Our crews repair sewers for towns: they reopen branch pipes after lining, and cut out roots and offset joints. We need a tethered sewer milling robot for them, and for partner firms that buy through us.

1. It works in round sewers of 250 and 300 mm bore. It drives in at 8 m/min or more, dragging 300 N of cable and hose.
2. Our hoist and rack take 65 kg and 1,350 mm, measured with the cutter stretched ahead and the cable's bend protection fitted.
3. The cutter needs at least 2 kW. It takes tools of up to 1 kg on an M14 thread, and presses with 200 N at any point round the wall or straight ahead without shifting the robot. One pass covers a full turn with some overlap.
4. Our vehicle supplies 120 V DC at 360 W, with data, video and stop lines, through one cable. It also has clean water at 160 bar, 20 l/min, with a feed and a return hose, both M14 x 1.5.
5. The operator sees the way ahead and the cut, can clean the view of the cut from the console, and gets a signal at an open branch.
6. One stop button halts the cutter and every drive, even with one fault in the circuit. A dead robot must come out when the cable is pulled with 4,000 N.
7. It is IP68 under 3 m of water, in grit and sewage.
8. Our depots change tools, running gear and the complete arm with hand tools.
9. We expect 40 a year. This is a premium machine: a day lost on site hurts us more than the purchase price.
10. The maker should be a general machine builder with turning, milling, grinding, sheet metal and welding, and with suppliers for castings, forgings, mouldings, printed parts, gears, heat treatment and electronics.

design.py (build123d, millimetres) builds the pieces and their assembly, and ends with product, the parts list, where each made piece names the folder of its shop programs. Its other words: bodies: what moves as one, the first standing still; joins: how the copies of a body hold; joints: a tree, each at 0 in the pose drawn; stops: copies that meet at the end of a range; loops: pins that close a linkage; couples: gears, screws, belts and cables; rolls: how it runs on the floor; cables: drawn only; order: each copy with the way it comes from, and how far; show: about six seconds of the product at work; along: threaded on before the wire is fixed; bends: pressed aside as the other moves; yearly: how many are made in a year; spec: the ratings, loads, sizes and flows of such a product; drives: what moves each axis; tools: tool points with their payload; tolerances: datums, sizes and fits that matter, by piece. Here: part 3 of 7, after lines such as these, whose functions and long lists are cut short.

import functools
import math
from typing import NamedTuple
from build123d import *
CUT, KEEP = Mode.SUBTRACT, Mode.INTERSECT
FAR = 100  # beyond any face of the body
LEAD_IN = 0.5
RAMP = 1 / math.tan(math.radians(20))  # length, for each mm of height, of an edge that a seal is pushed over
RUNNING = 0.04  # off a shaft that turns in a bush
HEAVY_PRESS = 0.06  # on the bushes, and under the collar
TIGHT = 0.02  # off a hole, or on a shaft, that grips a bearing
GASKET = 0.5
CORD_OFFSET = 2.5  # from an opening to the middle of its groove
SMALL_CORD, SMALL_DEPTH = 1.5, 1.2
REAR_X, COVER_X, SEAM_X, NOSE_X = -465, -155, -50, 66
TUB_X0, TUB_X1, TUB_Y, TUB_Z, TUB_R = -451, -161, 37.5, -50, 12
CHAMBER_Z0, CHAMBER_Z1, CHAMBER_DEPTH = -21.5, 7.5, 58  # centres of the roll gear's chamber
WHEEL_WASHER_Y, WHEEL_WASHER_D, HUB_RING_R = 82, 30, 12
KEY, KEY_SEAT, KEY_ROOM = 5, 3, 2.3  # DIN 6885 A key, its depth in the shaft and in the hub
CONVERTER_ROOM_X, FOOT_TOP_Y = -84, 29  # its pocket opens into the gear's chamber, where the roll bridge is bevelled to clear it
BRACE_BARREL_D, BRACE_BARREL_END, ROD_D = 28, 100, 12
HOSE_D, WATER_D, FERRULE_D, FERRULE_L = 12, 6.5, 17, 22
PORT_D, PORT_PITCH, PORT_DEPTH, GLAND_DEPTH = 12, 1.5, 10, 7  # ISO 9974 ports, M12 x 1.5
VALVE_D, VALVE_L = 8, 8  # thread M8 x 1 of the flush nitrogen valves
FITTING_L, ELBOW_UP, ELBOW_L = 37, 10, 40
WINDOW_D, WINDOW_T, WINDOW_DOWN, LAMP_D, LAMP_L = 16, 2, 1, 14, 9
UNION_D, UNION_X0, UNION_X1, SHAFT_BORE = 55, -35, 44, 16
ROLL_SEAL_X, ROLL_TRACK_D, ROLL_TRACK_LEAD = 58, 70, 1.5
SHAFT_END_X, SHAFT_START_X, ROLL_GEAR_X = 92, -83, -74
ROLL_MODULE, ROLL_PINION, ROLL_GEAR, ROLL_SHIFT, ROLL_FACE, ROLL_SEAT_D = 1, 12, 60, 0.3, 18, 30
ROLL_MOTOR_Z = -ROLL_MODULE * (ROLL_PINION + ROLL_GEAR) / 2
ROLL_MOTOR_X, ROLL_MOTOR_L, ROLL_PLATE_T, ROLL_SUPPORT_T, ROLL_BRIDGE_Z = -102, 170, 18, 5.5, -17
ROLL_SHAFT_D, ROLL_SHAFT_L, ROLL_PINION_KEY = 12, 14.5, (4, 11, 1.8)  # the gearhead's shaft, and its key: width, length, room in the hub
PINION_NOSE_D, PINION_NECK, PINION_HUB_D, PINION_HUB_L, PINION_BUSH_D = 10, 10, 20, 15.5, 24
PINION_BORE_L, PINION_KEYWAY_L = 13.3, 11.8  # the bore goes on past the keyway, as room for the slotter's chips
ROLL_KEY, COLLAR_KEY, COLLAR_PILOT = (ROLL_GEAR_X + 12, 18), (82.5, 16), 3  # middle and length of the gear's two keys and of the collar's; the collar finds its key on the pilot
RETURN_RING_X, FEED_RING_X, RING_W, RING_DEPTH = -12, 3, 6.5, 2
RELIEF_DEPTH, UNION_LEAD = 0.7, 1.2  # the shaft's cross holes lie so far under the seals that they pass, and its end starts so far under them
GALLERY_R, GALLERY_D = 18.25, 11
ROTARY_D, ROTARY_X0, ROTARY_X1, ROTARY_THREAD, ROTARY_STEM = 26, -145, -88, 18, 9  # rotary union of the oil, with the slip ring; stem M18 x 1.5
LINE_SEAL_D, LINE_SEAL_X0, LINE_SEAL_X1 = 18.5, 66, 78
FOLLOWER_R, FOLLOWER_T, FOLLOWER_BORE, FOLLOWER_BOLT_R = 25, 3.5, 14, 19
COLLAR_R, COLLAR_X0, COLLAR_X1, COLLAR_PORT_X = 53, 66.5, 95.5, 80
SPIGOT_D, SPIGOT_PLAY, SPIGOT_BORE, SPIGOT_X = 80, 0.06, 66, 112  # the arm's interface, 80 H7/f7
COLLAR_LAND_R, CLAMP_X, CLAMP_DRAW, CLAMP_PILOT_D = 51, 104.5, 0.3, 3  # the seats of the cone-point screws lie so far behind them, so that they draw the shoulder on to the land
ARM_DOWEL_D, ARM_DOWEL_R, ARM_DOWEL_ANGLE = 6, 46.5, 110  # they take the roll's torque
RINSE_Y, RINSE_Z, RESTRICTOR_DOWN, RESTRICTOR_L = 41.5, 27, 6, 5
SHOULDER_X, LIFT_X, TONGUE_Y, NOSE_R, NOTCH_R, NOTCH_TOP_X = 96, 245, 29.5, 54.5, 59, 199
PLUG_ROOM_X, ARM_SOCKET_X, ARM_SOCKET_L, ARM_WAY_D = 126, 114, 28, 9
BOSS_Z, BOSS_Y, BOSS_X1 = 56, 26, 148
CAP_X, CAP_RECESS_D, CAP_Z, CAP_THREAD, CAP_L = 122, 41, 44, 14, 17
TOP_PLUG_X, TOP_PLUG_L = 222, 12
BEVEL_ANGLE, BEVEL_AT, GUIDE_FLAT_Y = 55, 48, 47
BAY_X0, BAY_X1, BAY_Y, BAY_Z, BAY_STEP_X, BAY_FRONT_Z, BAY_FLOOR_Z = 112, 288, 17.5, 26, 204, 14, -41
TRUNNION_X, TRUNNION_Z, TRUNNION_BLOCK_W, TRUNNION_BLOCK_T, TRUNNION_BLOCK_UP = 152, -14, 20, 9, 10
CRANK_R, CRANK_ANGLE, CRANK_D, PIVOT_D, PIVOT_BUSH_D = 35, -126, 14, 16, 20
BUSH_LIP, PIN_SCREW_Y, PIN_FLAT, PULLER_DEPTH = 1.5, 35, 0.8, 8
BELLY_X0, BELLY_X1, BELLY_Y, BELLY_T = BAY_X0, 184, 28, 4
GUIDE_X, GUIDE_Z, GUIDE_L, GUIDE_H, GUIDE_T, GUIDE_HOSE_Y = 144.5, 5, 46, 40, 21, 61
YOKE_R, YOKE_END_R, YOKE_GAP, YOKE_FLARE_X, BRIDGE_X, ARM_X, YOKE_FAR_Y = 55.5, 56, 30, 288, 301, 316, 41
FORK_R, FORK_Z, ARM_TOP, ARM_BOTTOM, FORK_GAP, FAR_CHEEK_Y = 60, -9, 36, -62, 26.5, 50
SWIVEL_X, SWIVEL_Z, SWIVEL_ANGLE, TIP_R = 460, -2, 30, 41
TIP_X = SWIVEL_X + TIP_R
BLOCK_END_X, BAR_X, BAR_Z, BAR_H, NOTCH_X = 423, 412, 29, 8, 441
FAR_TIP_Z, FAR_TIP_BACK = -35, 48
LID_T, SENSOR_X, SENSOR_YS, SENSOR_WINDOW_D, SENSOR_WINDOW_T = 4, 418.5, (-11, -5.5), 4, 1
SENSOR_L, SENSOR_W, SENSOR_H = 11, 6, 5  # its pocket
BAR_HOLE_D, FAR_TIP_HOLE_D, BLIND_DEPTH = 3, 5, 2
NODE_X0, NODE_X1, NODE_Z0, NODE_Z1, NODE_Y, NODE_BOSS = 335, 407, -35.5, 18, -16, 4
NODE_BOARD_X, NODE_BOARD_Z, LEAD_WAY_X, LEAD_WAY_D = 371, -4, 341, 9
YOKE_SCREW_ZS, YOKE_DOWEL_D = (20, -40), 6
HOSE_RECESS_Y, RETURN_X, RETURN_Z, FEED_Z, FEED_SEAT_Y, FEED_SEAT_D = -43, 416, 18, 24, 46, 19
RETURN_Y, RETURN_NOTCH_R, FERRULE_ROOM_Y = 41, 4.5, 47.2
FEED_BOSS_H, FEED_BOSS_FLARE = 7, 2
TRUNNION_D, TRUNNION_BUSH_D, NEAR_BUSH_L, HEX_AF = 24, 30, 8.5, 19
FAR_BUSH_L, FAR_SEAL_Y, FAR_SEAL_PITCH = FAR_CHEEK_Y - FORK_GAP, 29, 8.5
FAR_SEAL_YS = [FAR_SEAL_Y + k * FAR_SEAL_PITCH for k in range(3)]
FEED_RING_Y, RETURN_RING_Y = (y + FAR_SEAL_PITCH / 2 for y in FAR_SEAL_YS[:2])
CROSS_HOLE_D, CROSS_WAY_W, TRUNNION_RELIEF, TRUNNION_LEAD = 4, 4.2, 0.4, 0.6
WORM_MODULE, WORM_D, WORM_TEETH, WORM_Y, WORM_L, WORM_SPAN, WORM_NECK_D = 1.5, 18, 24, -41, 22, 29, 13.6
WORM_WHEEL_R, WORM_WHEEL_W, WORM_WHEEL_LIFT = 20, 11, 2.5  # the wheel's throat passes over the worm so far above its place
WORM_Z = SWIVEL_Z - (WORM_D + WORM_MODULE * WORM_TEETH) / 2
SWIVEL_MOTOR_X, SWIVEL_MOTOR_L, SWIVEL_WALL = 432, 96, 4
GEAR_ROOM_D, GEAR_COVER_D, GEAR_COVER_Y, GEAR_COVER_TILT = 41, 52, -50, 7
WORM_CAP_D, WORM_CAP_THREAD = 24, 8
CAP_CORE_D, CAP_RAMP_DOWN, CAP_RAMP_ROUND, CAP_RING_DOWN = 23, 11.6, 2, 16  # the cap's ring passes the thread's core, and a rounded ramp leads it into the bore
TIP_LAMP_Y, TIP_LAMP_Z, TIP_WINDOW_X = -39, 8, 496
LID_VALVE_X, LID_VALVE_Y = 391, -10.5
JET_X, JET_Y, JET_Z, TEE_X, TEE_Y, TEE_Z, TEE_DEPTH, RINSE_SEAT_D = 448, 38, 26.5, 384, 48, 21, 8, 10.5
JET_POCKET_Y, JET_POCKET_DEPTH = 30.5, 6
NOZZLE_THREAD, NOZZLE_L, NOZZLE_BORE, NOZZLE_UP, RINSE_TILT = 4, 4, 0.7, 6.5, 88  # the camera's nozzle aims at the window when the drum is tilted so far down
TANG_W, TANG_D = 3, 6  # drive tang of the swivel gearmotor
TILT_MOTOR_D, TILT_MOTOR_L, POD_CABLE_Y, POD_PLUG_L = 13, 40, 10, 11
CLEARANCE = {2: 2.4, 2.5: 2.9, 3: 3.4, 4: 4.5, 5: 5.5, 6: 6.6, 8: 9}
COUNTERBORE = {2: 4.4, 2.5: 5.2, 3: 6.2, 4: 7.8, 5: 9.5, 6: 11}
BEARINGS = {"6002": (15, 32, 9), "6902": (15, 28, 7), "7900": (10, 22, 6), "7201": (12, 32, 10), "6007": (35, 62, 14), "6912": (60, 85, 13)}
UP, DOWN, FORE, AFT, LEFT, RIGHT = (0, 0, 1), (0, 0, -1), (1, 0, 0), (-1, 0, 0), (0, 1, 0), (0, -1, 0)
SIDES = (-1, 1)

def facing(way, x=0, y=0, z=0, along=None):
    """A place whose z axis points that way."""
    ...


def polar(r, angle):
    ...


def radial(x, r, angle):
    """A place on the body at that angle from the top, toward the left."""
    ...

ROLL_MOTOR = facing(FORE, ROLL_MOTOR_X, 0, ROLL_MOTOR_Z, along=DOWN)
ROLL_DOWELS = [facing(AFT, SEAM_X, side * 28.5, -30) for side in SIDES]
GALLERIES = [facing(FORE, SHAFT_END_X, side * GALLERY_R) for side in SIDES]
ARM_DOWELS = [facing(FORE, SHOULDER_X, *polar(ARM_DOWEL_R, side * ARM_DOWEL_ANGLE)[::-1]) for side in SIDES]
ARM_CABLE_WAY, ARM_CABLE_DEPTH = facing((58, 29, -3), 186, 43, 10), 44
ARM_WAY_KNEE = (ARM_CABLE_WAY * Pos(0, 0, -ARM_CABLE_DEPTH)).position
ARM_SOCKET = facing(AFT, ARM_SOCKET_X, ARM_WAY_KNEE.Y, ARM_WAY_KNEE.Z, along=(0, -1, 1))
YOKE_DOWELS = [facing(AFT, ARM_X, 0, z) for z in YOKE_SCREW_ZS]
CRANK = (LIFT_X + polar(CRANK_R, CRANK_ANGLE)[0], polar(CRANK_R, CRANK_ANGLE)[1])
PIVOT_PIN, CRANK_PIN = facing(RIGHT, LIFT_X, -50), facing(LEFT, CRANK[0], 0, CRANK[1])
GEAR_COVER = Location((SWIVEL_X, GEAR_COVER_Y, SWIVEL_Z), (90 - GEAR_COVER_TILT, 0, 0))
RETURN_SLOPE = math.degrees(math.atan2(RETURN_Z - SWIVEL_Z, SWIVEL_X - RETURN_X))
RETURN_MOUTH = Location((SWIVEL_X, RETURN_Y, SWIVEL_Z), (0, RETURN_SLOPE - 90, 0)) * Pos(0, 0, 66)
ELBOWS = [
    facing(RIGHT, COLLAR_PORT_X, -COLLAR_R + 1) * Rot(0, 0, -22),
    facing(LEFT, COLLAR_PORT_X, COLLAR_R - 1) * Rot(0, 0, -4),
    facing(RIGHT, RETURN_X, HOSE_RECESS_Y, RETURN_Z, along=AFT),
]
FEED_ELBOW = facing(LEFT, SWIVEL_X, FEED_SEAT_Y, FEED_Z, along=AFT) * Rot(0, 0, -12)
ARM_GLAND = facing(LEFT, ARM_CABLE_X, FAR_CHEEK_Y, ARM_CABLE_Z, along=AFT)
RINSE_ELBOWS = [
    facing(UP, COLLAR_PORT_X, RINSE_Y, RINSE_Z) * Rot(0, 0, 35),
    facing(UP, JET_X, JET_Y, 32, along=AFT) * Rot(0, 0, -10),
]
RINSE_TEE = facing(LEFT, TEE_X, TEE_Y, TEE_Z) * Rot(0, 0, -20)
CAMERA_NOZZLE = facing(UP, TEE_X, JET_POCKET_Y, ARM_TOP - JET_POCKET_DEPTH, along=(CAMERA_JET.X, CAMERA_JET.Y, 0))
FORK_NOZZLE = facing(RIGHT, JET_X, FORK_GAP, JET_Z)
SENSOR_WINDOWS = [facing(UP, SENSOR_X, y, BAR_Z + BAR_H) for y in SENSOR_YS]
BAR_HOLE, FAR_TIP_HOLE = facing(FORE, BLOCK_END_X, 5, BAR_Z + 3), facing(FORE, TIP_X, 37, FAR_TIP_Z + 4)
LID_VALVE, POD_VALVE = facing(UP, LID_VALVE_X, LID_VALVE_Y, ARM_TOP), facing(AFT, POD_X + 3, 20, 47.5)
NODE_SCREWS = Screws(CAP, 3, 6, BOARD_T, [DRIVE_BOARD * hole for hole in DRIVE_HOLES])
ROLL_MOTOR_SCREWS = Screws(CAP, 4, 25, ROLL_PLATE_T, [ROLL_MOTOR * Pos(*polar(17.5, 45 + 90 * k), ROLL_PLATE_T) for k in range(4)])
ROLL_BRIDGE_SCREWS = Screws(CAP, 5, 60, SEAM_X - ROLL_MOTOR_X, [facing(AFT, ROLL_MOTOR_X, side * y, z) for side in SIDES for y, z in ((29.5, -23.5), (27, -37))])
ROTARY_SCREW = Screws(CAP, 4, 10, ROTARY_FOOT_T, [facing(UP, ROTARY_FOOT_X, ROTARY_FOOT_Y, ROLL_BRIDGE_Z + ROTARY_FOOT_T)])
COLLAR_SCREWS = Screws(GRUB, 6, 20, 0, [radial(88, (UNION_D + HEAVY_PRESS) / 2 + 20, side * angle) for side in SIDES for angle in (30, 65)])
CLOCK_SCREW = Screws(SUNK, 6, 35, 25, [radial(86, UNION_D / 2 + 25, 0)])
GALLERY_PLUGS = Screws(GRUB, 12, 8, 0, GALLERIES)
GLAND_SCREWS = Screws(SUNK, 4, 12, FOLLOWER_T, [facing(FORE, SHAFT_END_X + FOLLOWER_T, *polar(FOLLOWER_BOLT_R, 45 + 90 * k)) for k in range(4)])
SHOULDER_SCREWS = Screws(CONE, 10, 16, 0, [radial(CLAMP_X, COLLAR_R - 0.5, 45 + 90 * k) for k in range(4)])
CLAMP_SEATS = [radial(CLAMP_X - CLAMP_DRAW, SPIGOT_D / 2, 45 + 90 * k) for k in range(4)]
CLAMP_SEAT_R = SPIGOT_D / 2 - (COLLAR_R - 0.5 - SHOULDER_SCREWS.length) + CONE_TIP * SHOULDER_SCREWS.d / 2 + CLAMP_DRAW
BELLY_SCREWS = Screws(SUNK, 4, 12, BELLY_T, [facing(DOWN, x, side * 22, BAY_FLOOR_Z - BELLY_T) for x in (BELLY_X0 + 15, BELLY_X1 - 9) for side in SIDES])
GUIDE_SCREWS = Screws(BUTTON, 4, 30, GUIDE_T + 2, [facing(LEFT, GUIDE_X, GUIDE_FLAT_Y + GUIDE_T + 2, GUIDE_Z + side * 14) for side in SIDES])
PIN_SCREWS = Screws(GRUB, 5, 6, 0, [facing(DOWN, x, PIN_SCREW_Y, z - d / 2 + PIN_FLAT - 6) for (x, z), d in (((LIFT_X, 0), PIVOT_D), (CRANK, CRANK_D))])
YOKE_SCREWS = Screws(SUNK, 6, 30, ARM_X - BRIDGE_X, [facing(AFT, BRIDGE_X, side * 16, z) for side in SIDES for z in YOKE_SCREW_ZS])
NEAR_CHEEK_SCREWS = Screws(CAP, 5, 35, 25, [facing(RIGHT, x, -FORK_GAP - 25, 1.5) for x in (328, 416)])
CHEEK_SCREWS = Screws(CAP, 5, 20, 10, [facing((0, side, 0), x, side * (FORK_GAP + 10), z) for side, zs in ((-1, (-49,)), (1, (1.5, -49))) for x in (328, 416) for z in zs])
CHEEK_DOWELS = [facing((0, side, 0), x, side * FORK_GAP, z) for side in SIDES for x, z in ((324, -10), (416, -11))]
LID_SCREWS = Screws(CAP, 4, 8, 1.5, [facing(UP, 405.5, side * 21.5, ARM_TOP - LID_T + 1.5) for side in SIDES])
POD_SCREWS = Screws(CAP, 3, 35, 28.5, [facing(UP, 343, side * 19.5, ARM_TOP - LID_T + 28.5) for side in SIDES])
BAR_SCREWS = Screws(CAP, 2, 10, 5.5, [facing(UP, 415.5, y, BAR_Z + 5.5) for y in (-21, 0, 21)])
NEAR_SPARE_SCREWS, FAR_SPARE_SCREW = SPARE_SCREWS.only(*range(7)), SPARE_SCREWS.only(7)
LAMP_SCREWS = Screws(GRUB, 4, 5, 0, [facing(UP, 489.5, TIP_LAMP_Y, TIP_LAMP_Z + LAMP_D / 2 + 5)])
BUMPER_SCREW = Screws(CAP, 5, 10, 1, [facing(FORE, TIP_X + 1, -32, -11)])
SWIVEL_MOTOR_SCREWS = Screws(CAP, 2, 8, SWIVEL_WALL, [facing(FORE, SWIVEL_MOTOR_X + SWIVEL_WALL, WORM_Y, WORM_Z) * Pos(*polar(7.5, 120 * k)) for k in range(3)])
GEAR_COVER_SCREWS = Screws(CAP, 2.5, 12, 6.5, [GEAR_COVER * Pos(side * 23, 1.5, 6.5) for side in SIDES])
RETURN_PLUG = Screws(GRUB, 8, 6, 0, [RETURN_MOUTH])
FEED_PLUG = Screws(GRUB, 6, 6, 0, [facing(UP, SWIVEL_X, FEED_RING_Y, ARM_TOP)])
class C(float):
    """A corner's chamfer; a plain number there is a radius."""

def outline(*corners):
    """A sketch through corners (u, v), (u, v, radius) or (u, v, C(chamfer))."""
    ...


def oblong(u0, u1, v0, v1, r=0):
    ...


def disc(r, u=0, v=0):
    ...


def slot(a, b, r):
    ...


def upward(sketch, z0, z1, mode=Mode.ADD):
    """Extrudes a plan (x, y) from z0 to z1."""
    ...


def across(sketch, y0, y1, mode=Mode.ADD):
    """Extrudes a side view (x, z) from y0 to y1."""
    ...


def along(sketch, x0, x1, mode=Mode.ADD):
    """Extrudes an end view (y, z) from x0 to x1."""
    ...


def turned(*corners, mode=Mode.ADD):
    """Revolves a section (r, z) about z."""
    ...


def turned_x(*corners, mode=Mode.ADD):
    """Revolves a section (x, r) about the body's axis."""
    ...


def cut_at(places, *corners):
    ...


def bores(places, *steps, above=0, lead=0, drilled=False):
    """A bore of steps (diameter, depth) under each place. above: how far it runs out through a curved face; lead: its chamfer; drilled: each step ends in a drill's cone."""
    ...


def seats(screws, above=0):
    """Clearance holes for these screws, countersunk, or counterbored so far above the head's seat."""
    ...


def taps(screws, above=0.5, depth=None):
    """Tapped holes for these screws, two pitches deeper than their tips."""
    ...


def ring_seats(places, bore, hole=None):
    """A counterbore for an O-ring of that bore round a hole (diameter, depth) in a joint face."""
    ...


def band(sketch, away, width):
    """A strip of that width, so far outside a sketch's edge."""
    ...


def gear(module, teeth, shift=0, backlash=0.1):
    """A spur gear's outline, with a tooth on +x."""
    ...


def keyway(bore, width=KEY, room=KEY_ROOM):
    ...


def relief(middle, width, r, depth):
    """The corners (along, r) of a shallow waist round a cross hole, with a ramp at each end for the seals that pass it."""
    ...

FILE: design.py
def make_roll_shaft():
    """Hollow, with two water galleries in its wall; it is hard and ground under all its seals, and slides into them from the front."""
    r, seat, (rear, _, rear_w), (front, _, front_w) = UNION_D / 2, ROLL_SEAT_D / 2, BEARINGS["6007"], BEARINGS["6912"]
    press, pilot, stem, track = (UNION_D + HEAVY_PRESS) / 2, SHAFT_END_X - COLLAR_PILOT, SHAFT_START_X + ROTARY_STEM + 3, UNION_X1 + front_w
    with BuildPart() as shaft:
        turned_x(
            (SHAFT_START_X, ROTARY_THREAD / 2), (SHAFT_START_X, seat, C(1)), (ROLL_GEAR_X - 1, seat), (ROLL_GEAR_X - 1, seat - 1.1), (ROLL_GEAR_X + 2, seat - 1.1), (ROLL_GEAR_X + 2, seat),
            (UNION_X0 - rear_w + 0.5, seat), (UNION_X0 - rear_w + 0.5, rear / 2, C(LEAD_IN)), (UNION_X0, rear / 2), (UNION_X0, 21), (UNION_X0 + 1, 21),
            (UNION_X0 + 1, r - UNION_LEAD), (UNION_X0 + 1 + RAMP * UNION_LEAD, r), *[corner for x in (RETURN_RING_X, FEED_RING_X) for corner in relief(x, RING_W, r, RELIEF_DEPTH)],
            (UNION_X1, r), (UNION_X1, (front + TIGHT) / 2, C(LEAD_IN)), (track, (front + TIGHT) / 2),
            (track, ROLL_TRACK_D / 2 - ROLL_TRACK_LEAD), (track + RAMP * ROLL_TRACK_LEAD, ROLL_TRACK_D / 2), (COLLAR_X0, ROLL_TRACK_D / 2),
            (COLLAR_X0, press), (pilot - 0.5, press), (pilot, r - 0.1), (SHAFT_END_X, r - 0.1, C(LEAD_IN)),
            (SHAFT_END_X, LINE_SEAL_D / 2, C(1)), (LINE_SEAL_X0, LINE_SEAL_D / 2), (LINE_SEAL_X0, SHAFT_BORE / 2), (stem, SHAFT_BORE / 2), (stem, ROTARY_THREAD / 2),
        )
        for gallery, side, x in zip(GALLERIES, SIDES, (RETURN_RING_X, FEED_RING_X)):
            bores([gallery], (GALLERY_PLUGS.d, GALLERY_PLUGS.length + 1.6), (GALLERY_D, SHAFT_END_X - x + 1), drilled=True)
            bores([radial(at, UNION_D / 2, side * 90) for at in (x, COLLAR_PORT_X - 1)], (WATER_D - 0.5, UNION_D / 2 - GALLERY_R), above=1, drilled=True)
        for (middle, length), radius, side in ((ROLL_KEY, seat, -1), (ROLL_KEY, seat, 1), (COLLAR_KEY, UNION_D / 2, -1)):
            upward(slot((middle - (length - KEY) / 2, 0), (middle + (length - KEY) / 2, 0), KEY / 2), side * (radius - KEY_SEAT), side * FAR, CUT)
        taps(CLOCK_SCREW)
        taps(GLAND_SCREWS)
    return shaft.part


def make_gland_follower():
    """Squeezes the line seal against its shoulder; its screws stand well outside the lines, which leave over a rounded mouth."""
    nose, face = LINE_SEAL_D / 2 - 0.1, SHAFT_END_X + FOLLOWER_T
    with BuildPart() as follower:
        turned_x(
            (LINE_SEAL_X1, FOLLOWER_BORE / 2), (LINE_SEAL_X1, nose, C(0.3)), (SHAFT_END_X, nose), (SHAFT_END_X, FOLLOWER_R), (face, FOLLOWER_R, C(0.5)), (face, FOLLOWER_BORE / 2, 3),
        )
        seats(GLAND_SCREWS)
    return follower.part

def make_collar():
    """It is shrunk on the roll shaft at 200 C, and stays there."""
    with BuildPart() as collar:
        spigot = (SPIGOT_D - SPIGOT_PLAY) / 2
        turned_x(
            (COLLAR_X0, UNION_D / 2, C(LEAD_IN)), (COLLAR_X0, COLLAR_R, C(1)), (COLLAR_X1, COLLAR_R, C(0.5)), (COLLAR_X1, COLLAR_LAND_R), (SHOULDER_X, COLLAR_LAND_R), (SHOULDER_X, spigot),
            (SPIGOT_X, spigot, C(1)), (SPIGOT_X, SPIGOT_BORE / 2, C(LEAD_IN)), (SHAFT_END_X, SPIGOT_BORE / 2), (SHAFT_END_X, UNION_D / 2),
        )
        along(Rot(0, 0, -90) * keyway(UNION_D), COLLAR_X0, SHAFT_END_X, CUT)
        bores(ELBOWS[:2], (19, 0), (PORT_D, PORT_DEPTH + 1), (WATER_D + 2, COLLAR_R - UNION_D / 2), above=2)
        bores(RINSE_ELBOWS[:1], (10.5, 0), (5, RESTRICTOR_DOWN + RESTRICTOR_L + 1.5), (4.2, RINSE_Z - 2), above=14)
        bores(COLLAR_SCREWS.places, (7.5, 0), (COLLAR_SCREWS.d, COLLAR_SCREWS.length + 1), above=8, drilled=True)
        seats(CLOCK_SCREW, above=2)
        pilot, wall = CLAMP_PILOT_D / 2, (SPIGOT_D - SPIGOT_BORE) / 2
        cut_at(CLAMP_SEATS, (0, 0), (CLAMP_SEAT_R, 0), (pilot, pilot - CLAMP_SEAT_R), (pilot, -wall - 1), (0, -wall - 1))
        bores(ARM_DOWELS, (ARM_DOWEL_D, 9), lead=LEAD_IN)
    return collar.part


def make_roll_gear():
    with BuildPart() as wheel:
        upward(gear(ROLL_MODULE, ROLL_GEAR, -ROLL_SHIFT), 0, ROLL_FACE)
        upward(disc(21), 0, UNION_X0 - BEARINGS["6007"][2] - ROLL_GEAR_X)
        bores([facing(DOWN)], (ROLL_SEAT_D, FAR), lead=LEAD_IN)
        for angle in (0, 180):
            upward(Rot(0, 0, angle) * keyway(ROLL_SEAT_D), 0, FAR, CUT)
    return wheel.part


def make_roll_pinion():
    """Its nose runs in the support and its hub in the bridge's bush; the neck lets the hob run out."""
    nose, hub, back = (PINION_NOSE_D - RUNNING) / 2, (PINION_HUB_D - RUNNING) / 2, -PINION_NECK - PINION_HUB_L
    with BuildPart() as pinion:
        end = SEAM_X - 0.5 - ROLL_GEAR_X
        turned((0, back), (hub, back, C(LEAD_IN)), (hub, -PINION_NECK, C(LEAD_IN)), (nose, -PINION_NECK), (nose, end, C(LEAD_IN)), (0, end))
        upward(gear(ROLL_MODULE, ROLL_PINION, ROLL_SHIFT), 0, ROLL_FACE)
        bores([facing(DOWN, z=back)], (ROLL_SHAFT_D, PINION_BORE_L), lead=LEAD_IN)
        upward(keyway(ROLL_SHAFT_D, ROLL_PINION_KEY[0], ROLL_PINION_KEY[2]), back, back + PINION_KEYWAY_L, CUT)
    return pinion.part


ROLL_FOOT = disc(TUB_Y - 1, 0, CHAMBER_Z0) & outline(
    (-FAR, -FAR), (FAR, -FAR), (FOOT_TOP_Y + 10, ROLL_BRIDGE_Z - 10), (FOOT_TOP_Y, ROLL_BRIDGE_Z), (-FOOT_TOP_Y, ROLL_BRIDGE_Z), (-FOOT_TOP_Y - 10, ROLL_BRIDGE_Z - 10),
)


def make_pinion_support():
    """Bears the roll pinion's nose, so that the teeth's force stays off the gearhead."""
    with BuildPart() as support:
        along(ROLL_FOOT - disc(22), SEAM_X - ROLL_SUPPORT_T, SEAM_X)
        bores([facing(AFT, SEAM_X - ROLL_SUPPORT_T, 0, ROLL_MOTOR_Z)], (PINION_NOSE_D, ROLL_SUPPORT_T), lead=0.3)
        bores([place * Rot(180, 0, 0) for place in ROLL_DOWELS], (4, ROLL_SUPPORT_T))
        seats(ROLL_BRIDGE_SCREWS)
    return support.part


def make_roll_bridge():
    """Carries the roll gearmotor behind the front housing."""
    with BuildPart() as bridge:
        along(ROLL_FOOT, ROLL_MOTOR_X, SEAM_X - ROLL_SUPPORT_T)
        along(oblong(-22, 22, -FAR, 0) + disc(32), ROLL_MOTOR_X + ROLL_PLATE_T, SEAM_X, CUT)
        bores([ROLL_MOTOR * Rot(180, 0, 0)], (26, 2.5), (PINION_BUSH_D, ROLL_PLATE_T), lead=LEAD_IN)
        bores([place * Pos(0, 0, ROLL_SUPPORT_T) * Rot(180, 0, 0) for place in ROLL_DOWELS], (4, 8.5))
        seats(ROLL_MOTOR_SCREWS)
        seats(ROLL_BRIDGE_SCREWS)
        taps(ROTARY_SCREW)
    return bridge.part


# ---------------------------------------------------------------- shoulder and lift


def far_bevel(at, x0, x1):
    """The flat that gives the hoses room on the far side."""
    with Locations(radial((x0 + x1) / 2, at, BEVEL_ANGLE)):
        Box(x1 - x0, 2 * FAR, FAR, align=(Align.CENTER, Align.CENTER, Align.MIN), mode=CUT)


def make_shoulder():
    front = LIFT_X + NOSE_R
    with BuildPart() as shoulder:
        turned_x((SHOULDER_X, 0), (SHOULDER_X, COLLAR_R), (front, COLLAR_R), (front, 0))
        with BuildPart(mode=Mode.ADD):
            along(outline((-BOSS_Y - 7, 40), (BOSS_Y + 7, 40), (BOSS_Y, BOSS_Z, 3), (-BOSS_Y, BOSS_Z, 3)), SHOULDER_X, BOSS_X1 + 26)
            across(outline((SHOULDER_X, 39), (BOSS_X1 + 26, 39), (BOSS_X1, BOSS_Z + 0.01), (SHOULDER_X + 8, BOSS_Z + 0.01), (SHOULDER_X, 48)), -FAR, FAR, KEEP)
        far_bevel(BEVEL_AT, GUIDE_X + GUIDE_L / 2 + 1, front + 1)
        across(oblong(GUIDE_X - GUIDE_L / 2 - 1, GUIDE_X + GUIDE_L / 2 + 1, -FAR, FAR), GUIDE_FLAT_Y, FAR, CUT)
        # The tongue between the yoke's cheeks: a facet, a round nose, and room for the crank pin below
        notch = disc(NOTCH_R, LIFT_X) + oblong(NOTCH_TOP_X, front + 1, 0, FAR) + oblong(LIFT_X, front + 1, -FAR, 0) + oblong(NOTCH_TOP_X + 7, LIFT_X, -FAR, 0)
        for side in SIDES:
            across(notch, side * TONGUE_Y, side * FAR, CUT)
        across(oblong(LIFT_X + 3, front + 1, -FAR, FAR) - disc(NOSE_R, LIFT_X), -FAR, FAR, CUT)
        across(outline((LIFT_X, COLLAR_R + 1), (LIFT_X + 40, 40), (LIFT_X + 40, FAR), (LIFT_X, FAR)), -FAR, FAR, CUT)
        hub = [(LIFT_X + 22, -8, 6.5), (LIFT_X + 12, -23, 14), (LIFT_X - 12, -23, 14), (LIFT_X - 21, -8, 6.5)]
        across(outline((front + 1, -FAR), (front + 1, -8), *hub, (LIFT_X - 40, -8, 8.5), (LIFT_X - 40, -FAR)), -FAR, FAR, CUT)
        bores([facing(AFT, SHOULDER_X)], (SPIGOT_D, SPIGOT_X - SHOULDER_X + 0.5), (SPIGOT_BORE, PLUG_ROOM_X - SHOULDER_X), lead=LEAD_IN)
        bores([place * Rot(180, 0, 0) for place in ARM_DOWELS], (ARM_DOWEL_D, 9))
        # Bay of the lift cylinder, open to the belly
        upward(oblong(BELLY_X0 - 0.3, front, -FAR, FAR), -FAR, BAY_FLOOR_Z, CUT)
        upward(oblong(BAY_X0, BAY_STEP_X, -BAY_Y, BAY_Y, 8.5), -FAR, BAY_Z, CUT)
        upward(oblong(BAY_X0, BAY_X1, -BAY_Y, BAY_Y, 8.5), -FAR, BAY_FRONT_Z, CUT)
        half = TRUNNION_BLOCK_W / 2 + 0.03
        upward(oblong(TRUNNION_X - half, TRUNNION_X + half, -BAY_Y - TRUNNION_BLOCK_T, BAY_Y + TRUNNION_BLOCK_T, 4.2), -FAR, TRUNNION_Z + TRUNNION_BLOCK_UP, CUT)
        bores([facing((0, side, 0), LIFT_X, side * TONGUE_Y) for side in SIDES], (PIVOT_BUSH_D, TONGUE_Y - BAY_Y - BUSH_LIP), (PIVOT_D + 1, TONGUE_Y - BAY_Y + 1), lead=LEAD_IN)
        bores([facing(UP, CAP_X, 0, CAP_Z)], (CAP_RECESS_D, 0), (CAP_THREAD, CAP_Z - BAY_Z), above=20)
        bores([facing(UP, TOP_PLUG_X, 0, COLLAR_R - 4.5)], (17.5, 0), (PORT_D, TOP_PLUG_L + 2.5), (8.5, COLLAR_R - BAY_FRONT_Z), above=6)
        # The arm's cable has its socket in the floor of the plugs' room, and slants out from behind it
        bores([ARM_CABLE_WAY], (ARM_WAY_D, ARM_CABLE_DEPTH + 1), above=12, drilled=True)
        bores([ARM_SOCKET], (ARM_WAY_D, ARM_WAY_KNEE.X + 1 - ARM_SOCKET_X), drilled=True)
        taps(SHOULDER_SCREWS, above=1, depth=COLLAR_R - SPIGOT_D / 2 + 1)
        taps(BELLY_SCREWS)
        taps(GUIDE_SCREWS)
    return shoulder.part


def make_belly_cover():
    """Holds the trunnion blocks in."""
    with BuildPart() as cover:
        upward(oblong(BELLY_X0, BELLY_X1, -BELLY_Y, BELLY_Y, 3), BAY_FLOOR_Z - BELLY_T, BAY_FLOOR_Z)
        seats(BELLY_SCREWS)
    return cover.part


def make_trunnion_block():
    """. Its origin is on the trunnion, at the inner face."""
    with BuildPart() as block:
        half = TRUNNION_BLOCK_W / 2
        upward(outline((-half, 0), (half, 0), (half, TRUNNION_BLOCK_T - 0.1, 4.4), (-half, TRUNNION_BLOCK_T - 0.1, 4.4)), BAY_FLOOR_Z - TRUNNION_Z, TRUNNION_BLOCK_UP)
        bores([facing(RIGHT)], (ROD_D, TRUNNION_BLOCK_T), lead=LEAD_IN)
    return block.part


def make_bleed_cap():
    """Closes the hole through which the silt is flushed from the lift cylinder's bay; its half-round grip is turned by hand."""
    with BuildPart() as cap:
        turned((0, -CAP_L), (CAP_THREAD / 2, -CAP_L, C(1)), (CAP_THREAD / 2, -3), (5.5, -3), (5.5, 0), (17, 0), (17, 11, 4), (0, 11))
        upward(oblong(-FAR, -3, -FAR, FAR), 3, FAR, CUT)
    return cap.part


def guide_outline():
    half, top = GUIDE_L / 2, GUIDE_H / 2
    with BuildSketch() as flat:
        with BuildLine():
            upper = ThreePointArc((-half, top - 9), (0, top), (half, top - 9))
            lower = ThreePointArc((-half, 9 - top), (0, -top), (half, 9 - top))
            Line(upper @ 0, lower @ 0)
            Line(upper @ 1, lower @ 1)
        make_face()
    return flat.sketch


GUIDE = facing(LEFT, GUIDE_X, GUIDE_FLAT_Y, GUIDE_Z)


def make_hose_guide():
    with BuildPart() as guide:
        upward(guide_outline(), 0, GUIDE_T)
        upward(oblong(-FAR, FAR, -HOSE_D / 2 - 1, HOSE_D / 2 + 1), GUIDE_HOSE_Y - GUIDE_FLAT_Y - HOSE_D / 2 - 1, GUIDE_T, CUT)
        seats(GUIDE_SCREWS.seen_from(GUIDE))
    return guide.part


def make_guide_plate():
    with BuildPart() as plate:
        upward(guide_outline(), 0, 2)
        seats(GUIDE_SCREWS.seen_from(GUIDE * Pos(0, 0, GUIDE_T)))
    return plate.part


def bush(bore, outside, length, *grooves):
    """grooves: (middle, width, depth) in its bore. The bore is reamed once more after pressing."""
    r = bore / 2
    wall = [corner for z, w, deep in grooves for corner in ((r, z - w / 2), (r + deep, z - w / 2), (r + deep, z + w / 2), (r, z + w / 2))]
    turned(((outside + HEAVY_PRESS) / 2, 0, C(0.3)), (r, 0, C(0.3)), *wall, (r, length, C(0.3)), ((outside + HEAVY_PRESS) / 2, length, C(LEAD_IN)))


def make_pinion_bush():
    with BuildPart() as part:
        bush(PINION_HUB_D, PINION_BUSH_D, PINION_HUB_L - 1)
    return part.part


def make_pivot_bush():
    with BuildPart() as part:
        bush(PIVOT_D, PIVOT_BUSH_D, YOKE_GAP - 0.1 - BAY_Y - BUSH_LIP)
    return part.part


def screw_flat(screw, frame):
    """A flat across a pin, under the tip of its set screw."""
    with Locations(PIN_SCREWS.seen_from(frame).places[screw] * Pos(0, 0, -PIN_SCREWS.length)):
        Box(FAR, PIN_SCREWS.d + 1.5, 5, align=(Align.CENTER, Align.CENTER, Align.MIN), mode=CUT)


def make_pivot_pin():
    """z = 0 is under its head."""
    with BuildPart() as pin:
        r = (PIVOT_D - RUNNING) / 2
        turned((0, -50 - YOKE_FAR_Y), (r, -50 - YOKE_FAR_Y, C(1)), (r, 0), (10, 0), (10, 4.5, C(1)), (7, 4.5), (6, 3.5), (0, 3.5))
        screw_flat(0, PIVOT_PIN)
    return pin.part


def make_crank_pin():
    """A screw in its end draws it out of its blind hole."""
    with BuildPart() as pin:
        turned((0, -40), ((CRANK_D - RUNNING) / 2, -40, C(1)), ((CRANK_D - RUNNING) / 2, YOKE_FAR_Y - 1, C(1)), (0, YOKE_FAR_Y - 1))
        bores([Pos(0, 0, YOKE_FAR_Y - 1)], (5, PULLER_DEPTH))
        screw_flat(1, CRANK_PIN)
    return pin.part


# ---------------------------------------------------------------- arm


def make_yoke():
    with BuildPart() as yoke:
        along(disc(YOKE_R), LIFT_X - YOKE_END_R - 1, YOKE_FLARE_X)
        loft([Plane.YZ.offset(YOKE_FLARE_X) * disc(YOKE_R), Plane.YZ.offset(ARM_X) * disc(FORK_R, 0, FORK_Z)], ruled=True)
        side_view = disc(YOKE_END_R, LIFT_X) + outline((LIFT_X, ARM_BOTTOM), (ARM_X, ARM_BOTTOM), (ARM_X, ARM_TOP), (BRIDGE_X - 2, ARM_TOP), (LIFT_X + 20, 52), (LIFT_X, 52))
        across(side_view, -FAR, FAR, KEEP)
        upward(oblong(0, BRIDGE_X, -YOKE_GAP, YOKE_GAP), -FAR, FAR, CUT)
        upward(outline((0, YOKE_FAR_Y), (BRIDGE_X - 8, YOKE_FAR_Y, 30), (ARM_X + 5, FAR_CHEEK_Y + 2.5), (ARM_X + 5, FAR), (0, FAR)), -FAR, FAR, CUT)
        # Scallop where the return hose comes alongside
        with Locations(radial(LIFT_X + 49, YOKE_R + 4, -68) * Rot(0, 90, 0)):
            Cylinder(8, 16, mode=CUT)
            with Locations((0, 0, -8), (0, 0, 8)):
                Sphere(8, mode=CUT)
        bores([facing(RIGHT, LIFT_X, -50)], (20.5, 0), (PIVOT_D, FAR), above=8)
        bores([facing(LEFT, CRANK[0], YOKE_FAR_Y, CRANK[1])], (CRANK_D, YOKE_FAR_Y + 40.5), lead=LEAD_IN)
        bores(PIN_SCREWS.places, (6.5, 0), (PIN_SCREWS.d, PIN_SCREWS.length + 3), above=35)
        bores([place * Pos(0, 0, ARM_X - BRIDGE_X) for place in YOKE_DOWELS], (YOKE_DOWEL_D, ARM_X - BRIDGE_X))
        seats(YOKE_SCREWS)
    return yoke.part


NODE_ROOM = oblong(NODE_X0, NODE_X1, NODE_Z0, NODE_Z1, 6.5)
PLUG_BAY = oblong(352, 398, -18, 18, 6.5)
RETURN_PORTS = [facing((0, side, 0), RETURN_X, side * FORK_GAP, RETURN_Z) for side in SIDES]
MOTOR_LEAD, POD_LEAD = facing(RIGHT, LEAD_WAY_X, -FORK_GAP, WORM_Z), facing(UP, LEAD_WAY_X, POD_CABLE_Y, ARM_TOP - LID_T)
POD_FOOT = facing(DOWN, LEAD_WAY_X, POD_CABLE_Y, ARM_TOP)
LAMP_WAY = [(489, TIP_LAMP_Z), (473, 19), (444, 19), (428, 9.8), (409, 9.8), (390, 24)]


def make_arm_block():
    """The arm's spine, with the sealed room of the arm's board; all its sockets are reached through the bay under the lid."""
    lid = ARM_TOP - LID_T
    with BuildPart() as block:
        across(outline((ARM_X, ARM_BOTTOM), (BLOCK_END_X, ARM_BOTTOM, C(4)), (BLOCK_END_X, BAR_Z), (BAR_X, BAR_Z), (BAR_X, lid), (ARM_X, lid)), -FORK_GAP, FORK_GAP)
        across(NODE_ROOM, NODE_Y + NODE_BOSS, FORK_GAP, CUT)
        across(oblong(NODE_X0, NODE_X1, NODE_BOARD_Z - 13, NODE_BOARD_Z + 13, 6.5), NODE_Y, FORK_GAP, CUT)
        across(oblong(NODE_BOARD_X - 22, NODE_BOARD_X + 22, NODE_Z0, NODE_Z1, 6.5), NODE_Y, FORK_GAP, CUT)
        across(band(NODE_ROOM, CORD_OFFSET - 0.3, 2), FORK_GAP - SMALL_DEPTH, FORK_GAP, CUT)
        upward(PLUG_BAY, NODE_Z1 - 1, lid, CUT)
        upward(band(PLUG_BAY, CORD_OFFSET, 2), lid - SMALL_DEPTH, lid, CUT)
        ring_seats([POD_LEAD], LEAD_WAY_D, (LEAD_WAY_D, lid - NODE_Z1 + 3))
        ring_seats(RETURN_PORTS, 7, (WATER_D, FORK_GAP))
        ring_seats([MOTOR_LEAD], LEAD_WAY_D, (LEAD_WAY_D, FORK_GAP + NODE_Y + NODE_BOSS + 1))
        bores([facing(RIGHT, LAMP_WAY[-1][0], -FORK_GAP, LAMP_WAY[-1][1])], (3.4, 10))
        # Way of the branch sensor's lead; it is filled with resin round it
        upward(slot(*[(SENSOR_X, y) for y in SENSOR_YS], 1.6), BAR_Z - 4, BAR_Z, CUT)
        bores([facing(FORE, BLOCK_END_X, sum(SENSOR_YS) / 2, BAR_Z - 3)], (3.4, 26))
        bores(CHEEK_DOWELS, (4, 7))
        bores(YOKE_DOWELS, (YOKE_DOWEL_D, 9), lead=LEAD_IN)
        for screws in (YOKE_SCREWS, NEAR_CHEEK_SCREWS, CHEEK_SCREWS, LID_SCREWS, POD_SCREWS, NODE_SCREWS):
            taps(screws)
        taps(BAR_SCREWS, depth=5.2)
    return block.part


def make_arm_lid():
    with BuildPart() as lid:
        upward(oblong(ARM_X + 0.3, BAR_X - 0.3, -FORK_GAP + 0.3, FORK_GAP - 0.3, 2), ARM_TOP - LID_T, ARM_TOP)
        upward(disc(6.8, LID_VALVE_X, LID_VALVE_Y), ARM_TOP - VALVE_L, ARM_TOP)
        bores([LID_VALVE], (VALVE_D, VALVE_L))
        bores([POD_LEAD * Pos(0, 0, LID_T)], (LEAD_WAY_D + 0.2, LID_T))
        bores([facing(UP, p.position.X, p.position.Y, ARM_TOP) for p in POD_SCREWS.places], (CLEARANCE[3], LID_T))
        seats(LID_SCREWS, above=LID_T)
    return lid.part


def make_sensor_bar():
    """Holds the branch sensor behind the cutter. It sends through one window and receives through the other, and a branch shows as a jump in the distance to the wall."""
    with BuildPart() as bar:
        across(outline((BAR_X + 0.3, BAR_Z), (BLOCK_END_X, BAR_Z), (BLOCK_END_X, BAR_Z + BAR_H, C(1.5)), (BAR_X + 0.3, BAR_Z + BAR_H)), -40, FORK_GAP - 0.3)
        upward(Pos(SENSOR_X, sum(SENSOR_YS) / 2) * oblong(-SENSOR_W / 2, SENSOR_W / 2, -SENSOR_L / 2, SENSOR_L / 2, 2.1), BAR_Z, BAR_Z + SENSOR_H, CUT)
        bores(SENSOR_WINDOWS, (SENSOR_WINDOW_D, SENSOR_WINDOW_T), (SENSOR_WINDOW_D - 1, BAR_H - SENSOR_H))
        bores([BAR_HOLE], (BAR_HOLE_D, BLIND_DEPTH), drilled=True)
        seats(BAR_SCREWS, above=3)
    return bar.part


def cheek(side, side_view):
    along(disc(FORK_R, 0, FORK_Z), ARM_X, TIP_X)
    across(side_view, side * FORK_GAP, side * FAR, KEEP)
    bores([place * Rot(180, 0, 0) for place in CHEEK_DOWELS if place.position.Y * side > 0], (4, 6))


def make_near_cheek():
    side_view = disc(TIP_R, SWIVEL_X, SWIVEL_Z) + outline((ARM_X, ARM_BOTTOM), (TIP_X, ARM_BOTTOM, C(12)), (TIP_X, SWIVEL_Z), (NOTCH_X, SWIVEL_Z), (NOTCH_X, BAR_Z), (BAR_X, BAR_Z), (BAR_X, ARM_TOP), (ARM_X, ARM_TOP))
    with BuildPart() as part:
        cheek(-1, side_view)
        upward(oblong(BAR_X, NOTCH_X, -FAR, 0), BAR_Z, FAR, CUT)
        across(outline((ARM_X - 1, RETURN_Z - 9.5), (RETURN_X + 10, RETURN_Z - 9.5, 9), (RETURN_X + 10, RETURN_Z + 9.5, 9), (374, RETURN_Z + 9.5, 5), (367, RETURN_Z + 6, 5), (ARM_X - 1, RETURN_Z + 6)), -FAR, HOSE_RECESS_Y, CUT)
        bores([ELBOWS[2]], (PORT_D, PORT_DEPTH + 2), (WATER_D, -HOSE_RECESS_Y - FORK_GAP))
        bores([GEAR_COVER], (GEAR_COVER_D + 0.3, 0), above=15)
        across(slot((SWIVEL_X, SWIVEL_Z), (SWIVEL_X, SWIVEL_Z + WORM_WHEEL_LIFT), GEAR_ROOM_D / 2), -FORK_GAP - NEAR_BUSH_L, -FAR, CUT)
        bores([facing(LEFT, SWIVEL_X, -FORK_GAP, SWIVEL_Z)], (TRUNNION_BUSH_D, NEAR_BUSH_L), lead=LEAD_IN)
        # The swivel's gearmotor goes in from behind and its worm from the tip
        rear, tip = facing(AFT, ARM_X, WORM_Y, WORM_Z), facing(FORE, TIP_X, WORM_Y, WORM_Z)
        bores([rear], (25.4, SMALL_DEPTH), (22.5, SWIVEL_MOTOR_X - ARM_X))
        bores([tip], (WORM_CAP_D, WORM_CAP_THREAD + 2), (BEARINGS["7900"][1], TIP_X - SWIVEL_X + WORM_SPAN / 2 + BEARINGS["7900"][2]), (19.5, TIP_X - SWIVEL_MOTOR_X - SWIVEL_WALL), (10, TIP_X - SWIVEL_MOTOR_X))
        core, seat = CAP_CORE_D / 2, BEARINGS["7900"][1] / 2
        cut_at([tip], (0, 0), (core, 0), (core, -CAP_RAMP_DOWN), (seat, -CAP_RAMP_DOWN - RAMP * (core - seat), CAP_RAMP_ROUND), (seat, -CAP_RING_DOWN), (0, -CAP_RING_DOWN))
        bores([MOTOR_LEAD * Rot(180, 0, 0)], (LEAD_WAY_D, 8))
        bores([facing(FORE, TIP_WINDOW_X - WINDOW_T, TIP_LAMP_Y, TIP_LAMP_Z)], (WINDOW_D + 2, -WINDOW_T), (WINDOW_D + 0.1, 0), (LAMP_D + 0.2, LAMP_L), above=10)
        # Groove for the tip lamp's leads; it is filled with resin from the lamp to the arm block
        across(sum((slot(a, b, 1.6) for a, b in zip(LAMP_WAY[1:], LAMP_WAY[2:])), slot(*LAMP_WAY[:2], 1.6)), -FORK_GAP - 2.5, -FORK_GAP, CUT)
        bores([facing(LEFT, LAMP_WAY[0][0], -FORK_GAP, TIP_LAMP_Z)], (2.8, 8))
        bores(LAMP_SCREWS.places, (6.5, 0), (LAMP_SCREWS.d, LAMP_SCREWS.length + 1), above=15)
        bores(NEAR_SPARE_SCREWS.places, (COUNTERBORE[3], 0), (3, 7), above=10)
        bores([facing(UP, 492, -30.5, 17)], (5, 0), above=12)
        bores([facing(RIGHT, 431.5, 1.5 - FORK_R, -12)], (5, 0), above=3)
        seats(NEAR_CHEEK_SCREWS, above=10)
        seats(CHEEK_SCREWS.only(0, 1), above=20)
        seats(SWIVEL_MOTOR_SCREWS)
        taps(GEAR_COVER_SCREWS)
        taps(BUMPER_SCREW)
    return part.part

def make_far_cheek():
    side_view = disc(TIP_R, SWIVEL_X, SWIVEL_Z) + outline((ARM_X, ARM_BOTTOM), (TIP_X - FAR_TIP_BACK, ARM_BOTTOM), (TIP_X, FAR_TIP_Z), (TIP_X, SWIVEL_Z), (SWIVEL_X, ARM_TOP), (ARM_X, ARM_TOP))
    with BuildPart() as part:
        cheek(1, side_view)
        upward(oblong(ARM_X, TIP_X, -FAR, FAR), ARM_TOP, FAR, CUT)
        upward(outline((ARM_X - 1, FAR_CHEEK_Y), (TIP_X - 18, FAR_CHEEK_Y), (TIP_X + 1, FAR_CHEEK_Y - 7), (TIP_X + 1, FAR), (ARM_X - 1, FAR)), -FAR, FAR, CUT)
        with Locations(FEED_ELBOW):  # a boss carries the banjo's seat out over the round flank
            Cone(FEED_SEAT_D / 2 + FEED_BOSS_FLARE, FEED_SEAT_D / 2 + 0.2, FEED_BOSS_H, align=(Align.CENTER, Align.CENTER, Align.MAX))
        # Feed goes down to one of the bush's ring grooves, and the return runs from the other back to the arm block
        bores([facing(RIGHT, SWIVEL_X, FORK_GAP, SWIVEL_Z)], (TRUNNION_BUSH_D, FAR_BUSH_L), lead=LEAD_IN)
        ferrule_end = (FEED_ELBOW * Pos(ELBOW_L - 2)).position
        across(slot((ferrule_end.X, ferrule_end.Z), (SWIVEL_X, FEED_Z), 7), FERRULE_ROOM_Y, FAR, CUT)
        bores([FEED_ELBOW], (FEED_SEAT_D, 0), (PORT_D, PORT_DEPTH + 2), (WATER_D, FEED_SEAT_Y - FEED_RING_Y + 2), above=FAR_CHEEK_Y - FEED_SEAT_Y + 1)
        bores(FEED_PLUG.places, (FEED_PLUG.d, FEED_PLUG.length + 4), (5, ARM_TOP - SWIVEL_Z - TRUNNION_BUSH_D / 2 + 1))
        notch = [(RETURN_MOUTH * Pos(0, 0, z)).position for z in (RETURN_NOTCH_R, FAR / 2)]
        across(slot(*[(end.X, end.Z) for end in notch], RETURN_NOTCH_R), RETURN_Y - RETURN_NOTCH_R, FAR, CUT)
        bores([RETURN_MOUTH], (RETURN_PLUG.d, RETURN_PLUG.length + 2.5), (6.8, 56), above=RETURN_NOTCH_R, drilled=True)
        bores([RETURN_PORTS[1] * Rot(180, 0, 0)], (WATER_D, RETURN_Y - FORK_GAP))
        bores([ARM_GLAND], (PORT_D, GLAND_DEPTH + 2), (8.5, FAR_CHEEK_Y - FORK_GAP))
        # One nozzle rinses the arm camera's windows, the other the fork's gap
        bores([RINSE_TEE], (RINSE_SEAT_D, 0), (5, TEE_DEPTH - 2), (3, TEE_Y - JET_POCKET_Y), above=FAR_CHEEK_Y - TEE_Y)
        upward(slot((TEE_X, 0), (TEE_X, JET_POCKET_Y), 4.5), ARM_TOP - JET_POCKET_DEPTH, FAR, CUT)
        bores([CAMERA_NOZZLE], (NOZZLE_THREAD, NOZZLE_L + 1), (3.3, ARM_TOP - JET_POCKET_DEPTH - TEE_Z + 2))
        bores(RINSE_ELBOWS[1:], (RINSE_SEAT_D, 0), (5, TEE_DEPTH), above=8)
        bores([FORK_NOZZLE], (NOZZLE_THREAD, NOZZLE_L + 1), (3.3, JET_Y - FORK_GAP))
        bores(FAR_SPARE_SCREW.places, (COUNTERBORE[3], 0), (3, 7), above=10)
        bores([FAR_TIP_HOLE], (FAR_TIP_HOLE_D, BLIND_DEPTH), drilled=True)
        seats(CHEEK_SCREWS.only(2, 3, 4, 5), above=20)
    return part.part


def make_gear_cover():
    """Its face continues the cheek's. z = 0 is the seat under its gasket."""
    fork = (GEAR_COVER.inverse() * Pos(SWIVEL_X, 0, FORK_Z)).position
    with BuildPart() as cover:
        upward(disc(GEAR_COVER_D / 2), GASKET, FORK_R)
        along(disc(FORK_R, fork.Y, fork.Z), -GEAR_COVER_D, GEAR_COVER_D, KEEP)
        bores([Pos(2, 19, 6.5), *[Pos(side * 12, -15, 7.8) for side in SIDES]], (2.5, 2), above=3)
        bores([facing(DOWN, z=GASKET)], (WHEEL_WASHER_D + 4, 3))  # room for the worm wheel's washer and screw
        seats(GEAR_COVER_SCREWS.seen_from(GEAR_COVER), above=8)
    return cover.part


def make_gear_gasket():
    with BuildPart() as gasket:
        upward(disc(GEAR_COVER_D / 2) - disc(GEAR_ROOM_D / 2 - 1), 0, GASKET)
        seats(GEAR_COVER_SCREWS.seen_from(GEAR_COVER))
    return gasket.part


BUSH_Y = FORK_GAP - 0.4  # both bushes stand proud of the cheeks, and take the head's side load
FAR_BUSH_HOLES = [Rot(0, 0, angle) * facing(FORE, TRUNNION_BUSH_D / 2, 0, y - BUSH_Y) for angle, y in ((0, FEED_RING_Y), (RETURN_SLOPE - 90, RETURN_RING_Y))]


def make_near_bush():
    with BuildPart() as part:
        bush(TRUNNION_D, TRUNNION_BUSH_D, FORK_GAP + NEAR_BUSH_L - BUSH_Y, (NEAR_BUSH_L / 2, 2, SMALL_DEPTH))
    return part.part


def make_far_bush():
    """Its two ring grooves pass feed and return to the trunnion."""
    grooves = sorted([(y - BUSH_Y, 2, SMALL_DEPTH) for y in FAR_SEAL_YS] + [(y - BUSH_Y, CROSS_WAY_W, 1.5) for y in (FEED_RING_Y, RETURN_RING_Y)])
    with BuildPart() as part:
        bush(TRUNNION_D, TRUNNION_BUSH_D, FAR_CHEEK_Y - BUSH_Y, *grooves)
        bores(FAR_BUSH_HOLES, (CROSS_HOLE_D, 3), above=1)
    return part.part


def make_worm():
    """One start, right-handed. z = 0 is its middle."""
    bore, _, width = BEARINGS["7900"]
    tip, root, lead, end = WORM_D / 2 + WORM_MODULE, WORM_D / 2 - 1.2 * WORM_MODULE, math.pi * WORM_MODULE, WORM_SPAN / 2 + width
    half = lambda r: lead / 4 + 0.05 + (r - WORM_D / 2) * math.tan(math.radians(20))
    with BuildPart() as worm:
        side = [(0, end), (bore / 2, end, C(LEAD_IN)), (bore / 2, WORM_SPAN / 2), (WORM_NECK_D / 2, WORM_SPAN / 2), (WORM_NECK_D / 2, WORM_L / 2 - 1), (tip, WORM_L / 2 - 2)]
        turned(*side, *[(c[0], -c[1], *c[2:]) for c in reversed(side)])
        groove = Plane.XZ * outline((root, -half(root)), (tip + 0.3, -half(tip + 0.3)), (tip + 0.3, half(tip + 0.3)), (root, half(root)))
        one_turn = sweep(groove, Edge.make_helix(lead, lead, WORM_D / 2), is_frenet=True, mode=Mode.PRIVATE)
        for k in range(-3, 3):
            add(Pos(0, 0, k * lead) * one_turn, mode=CUT)
        upward(oblong(-FAR, FAR, -TANG_W / 2, TANG_W / 2), -end, -end + 5, CUT)
    return worm.part


WORM_CAP_L = TIP_X - SWIVEL_X - WORM_SPAN / 2 - BEARINGS["7900"][2]


def make_worm_cap():
    """Sets the worm's bearings. z = 0 is its face."""
    with BuildPart() as cap:
        r, near, far = BEARINGS["7900"][1] / 2 - 0.05, 1 - CAP_RING_DOWN, -1 - CAP_RING_DOWN
        turned(
            (0, 0), (WORM_CAP_D / 2, 0, C(0.3)), (WORM_CAP_D / 2, -WORM_CAP_THREAD, C(0.7)), (r, -WORM_CAP_THREAD), (r, near), (r - SMALL_DEPTH, near), (r - SMALL_DEPTH, far), (r, far),
            (r, -WORM_CAP_L, C(LEAD_IN)), (8.5, -WORM_CAP_L), (8.5, -WORM_CAP_L + 2), (0, -WORM_CAP_L + 2),
        )
        bores([Pos(*polar(8.5, 45 + 90 * k)) for k in range(4)], (2.5, 3))
    return cap.part


# ---------------------------------------------------------------- cutter motor

TRUNNION_HOLES = [facing((0, 0, side), 0, y, side * TRUNNION_D / 2) for side, y in zip(SIDES, (FEED_RING_Y, RETURN_RING_Y))]
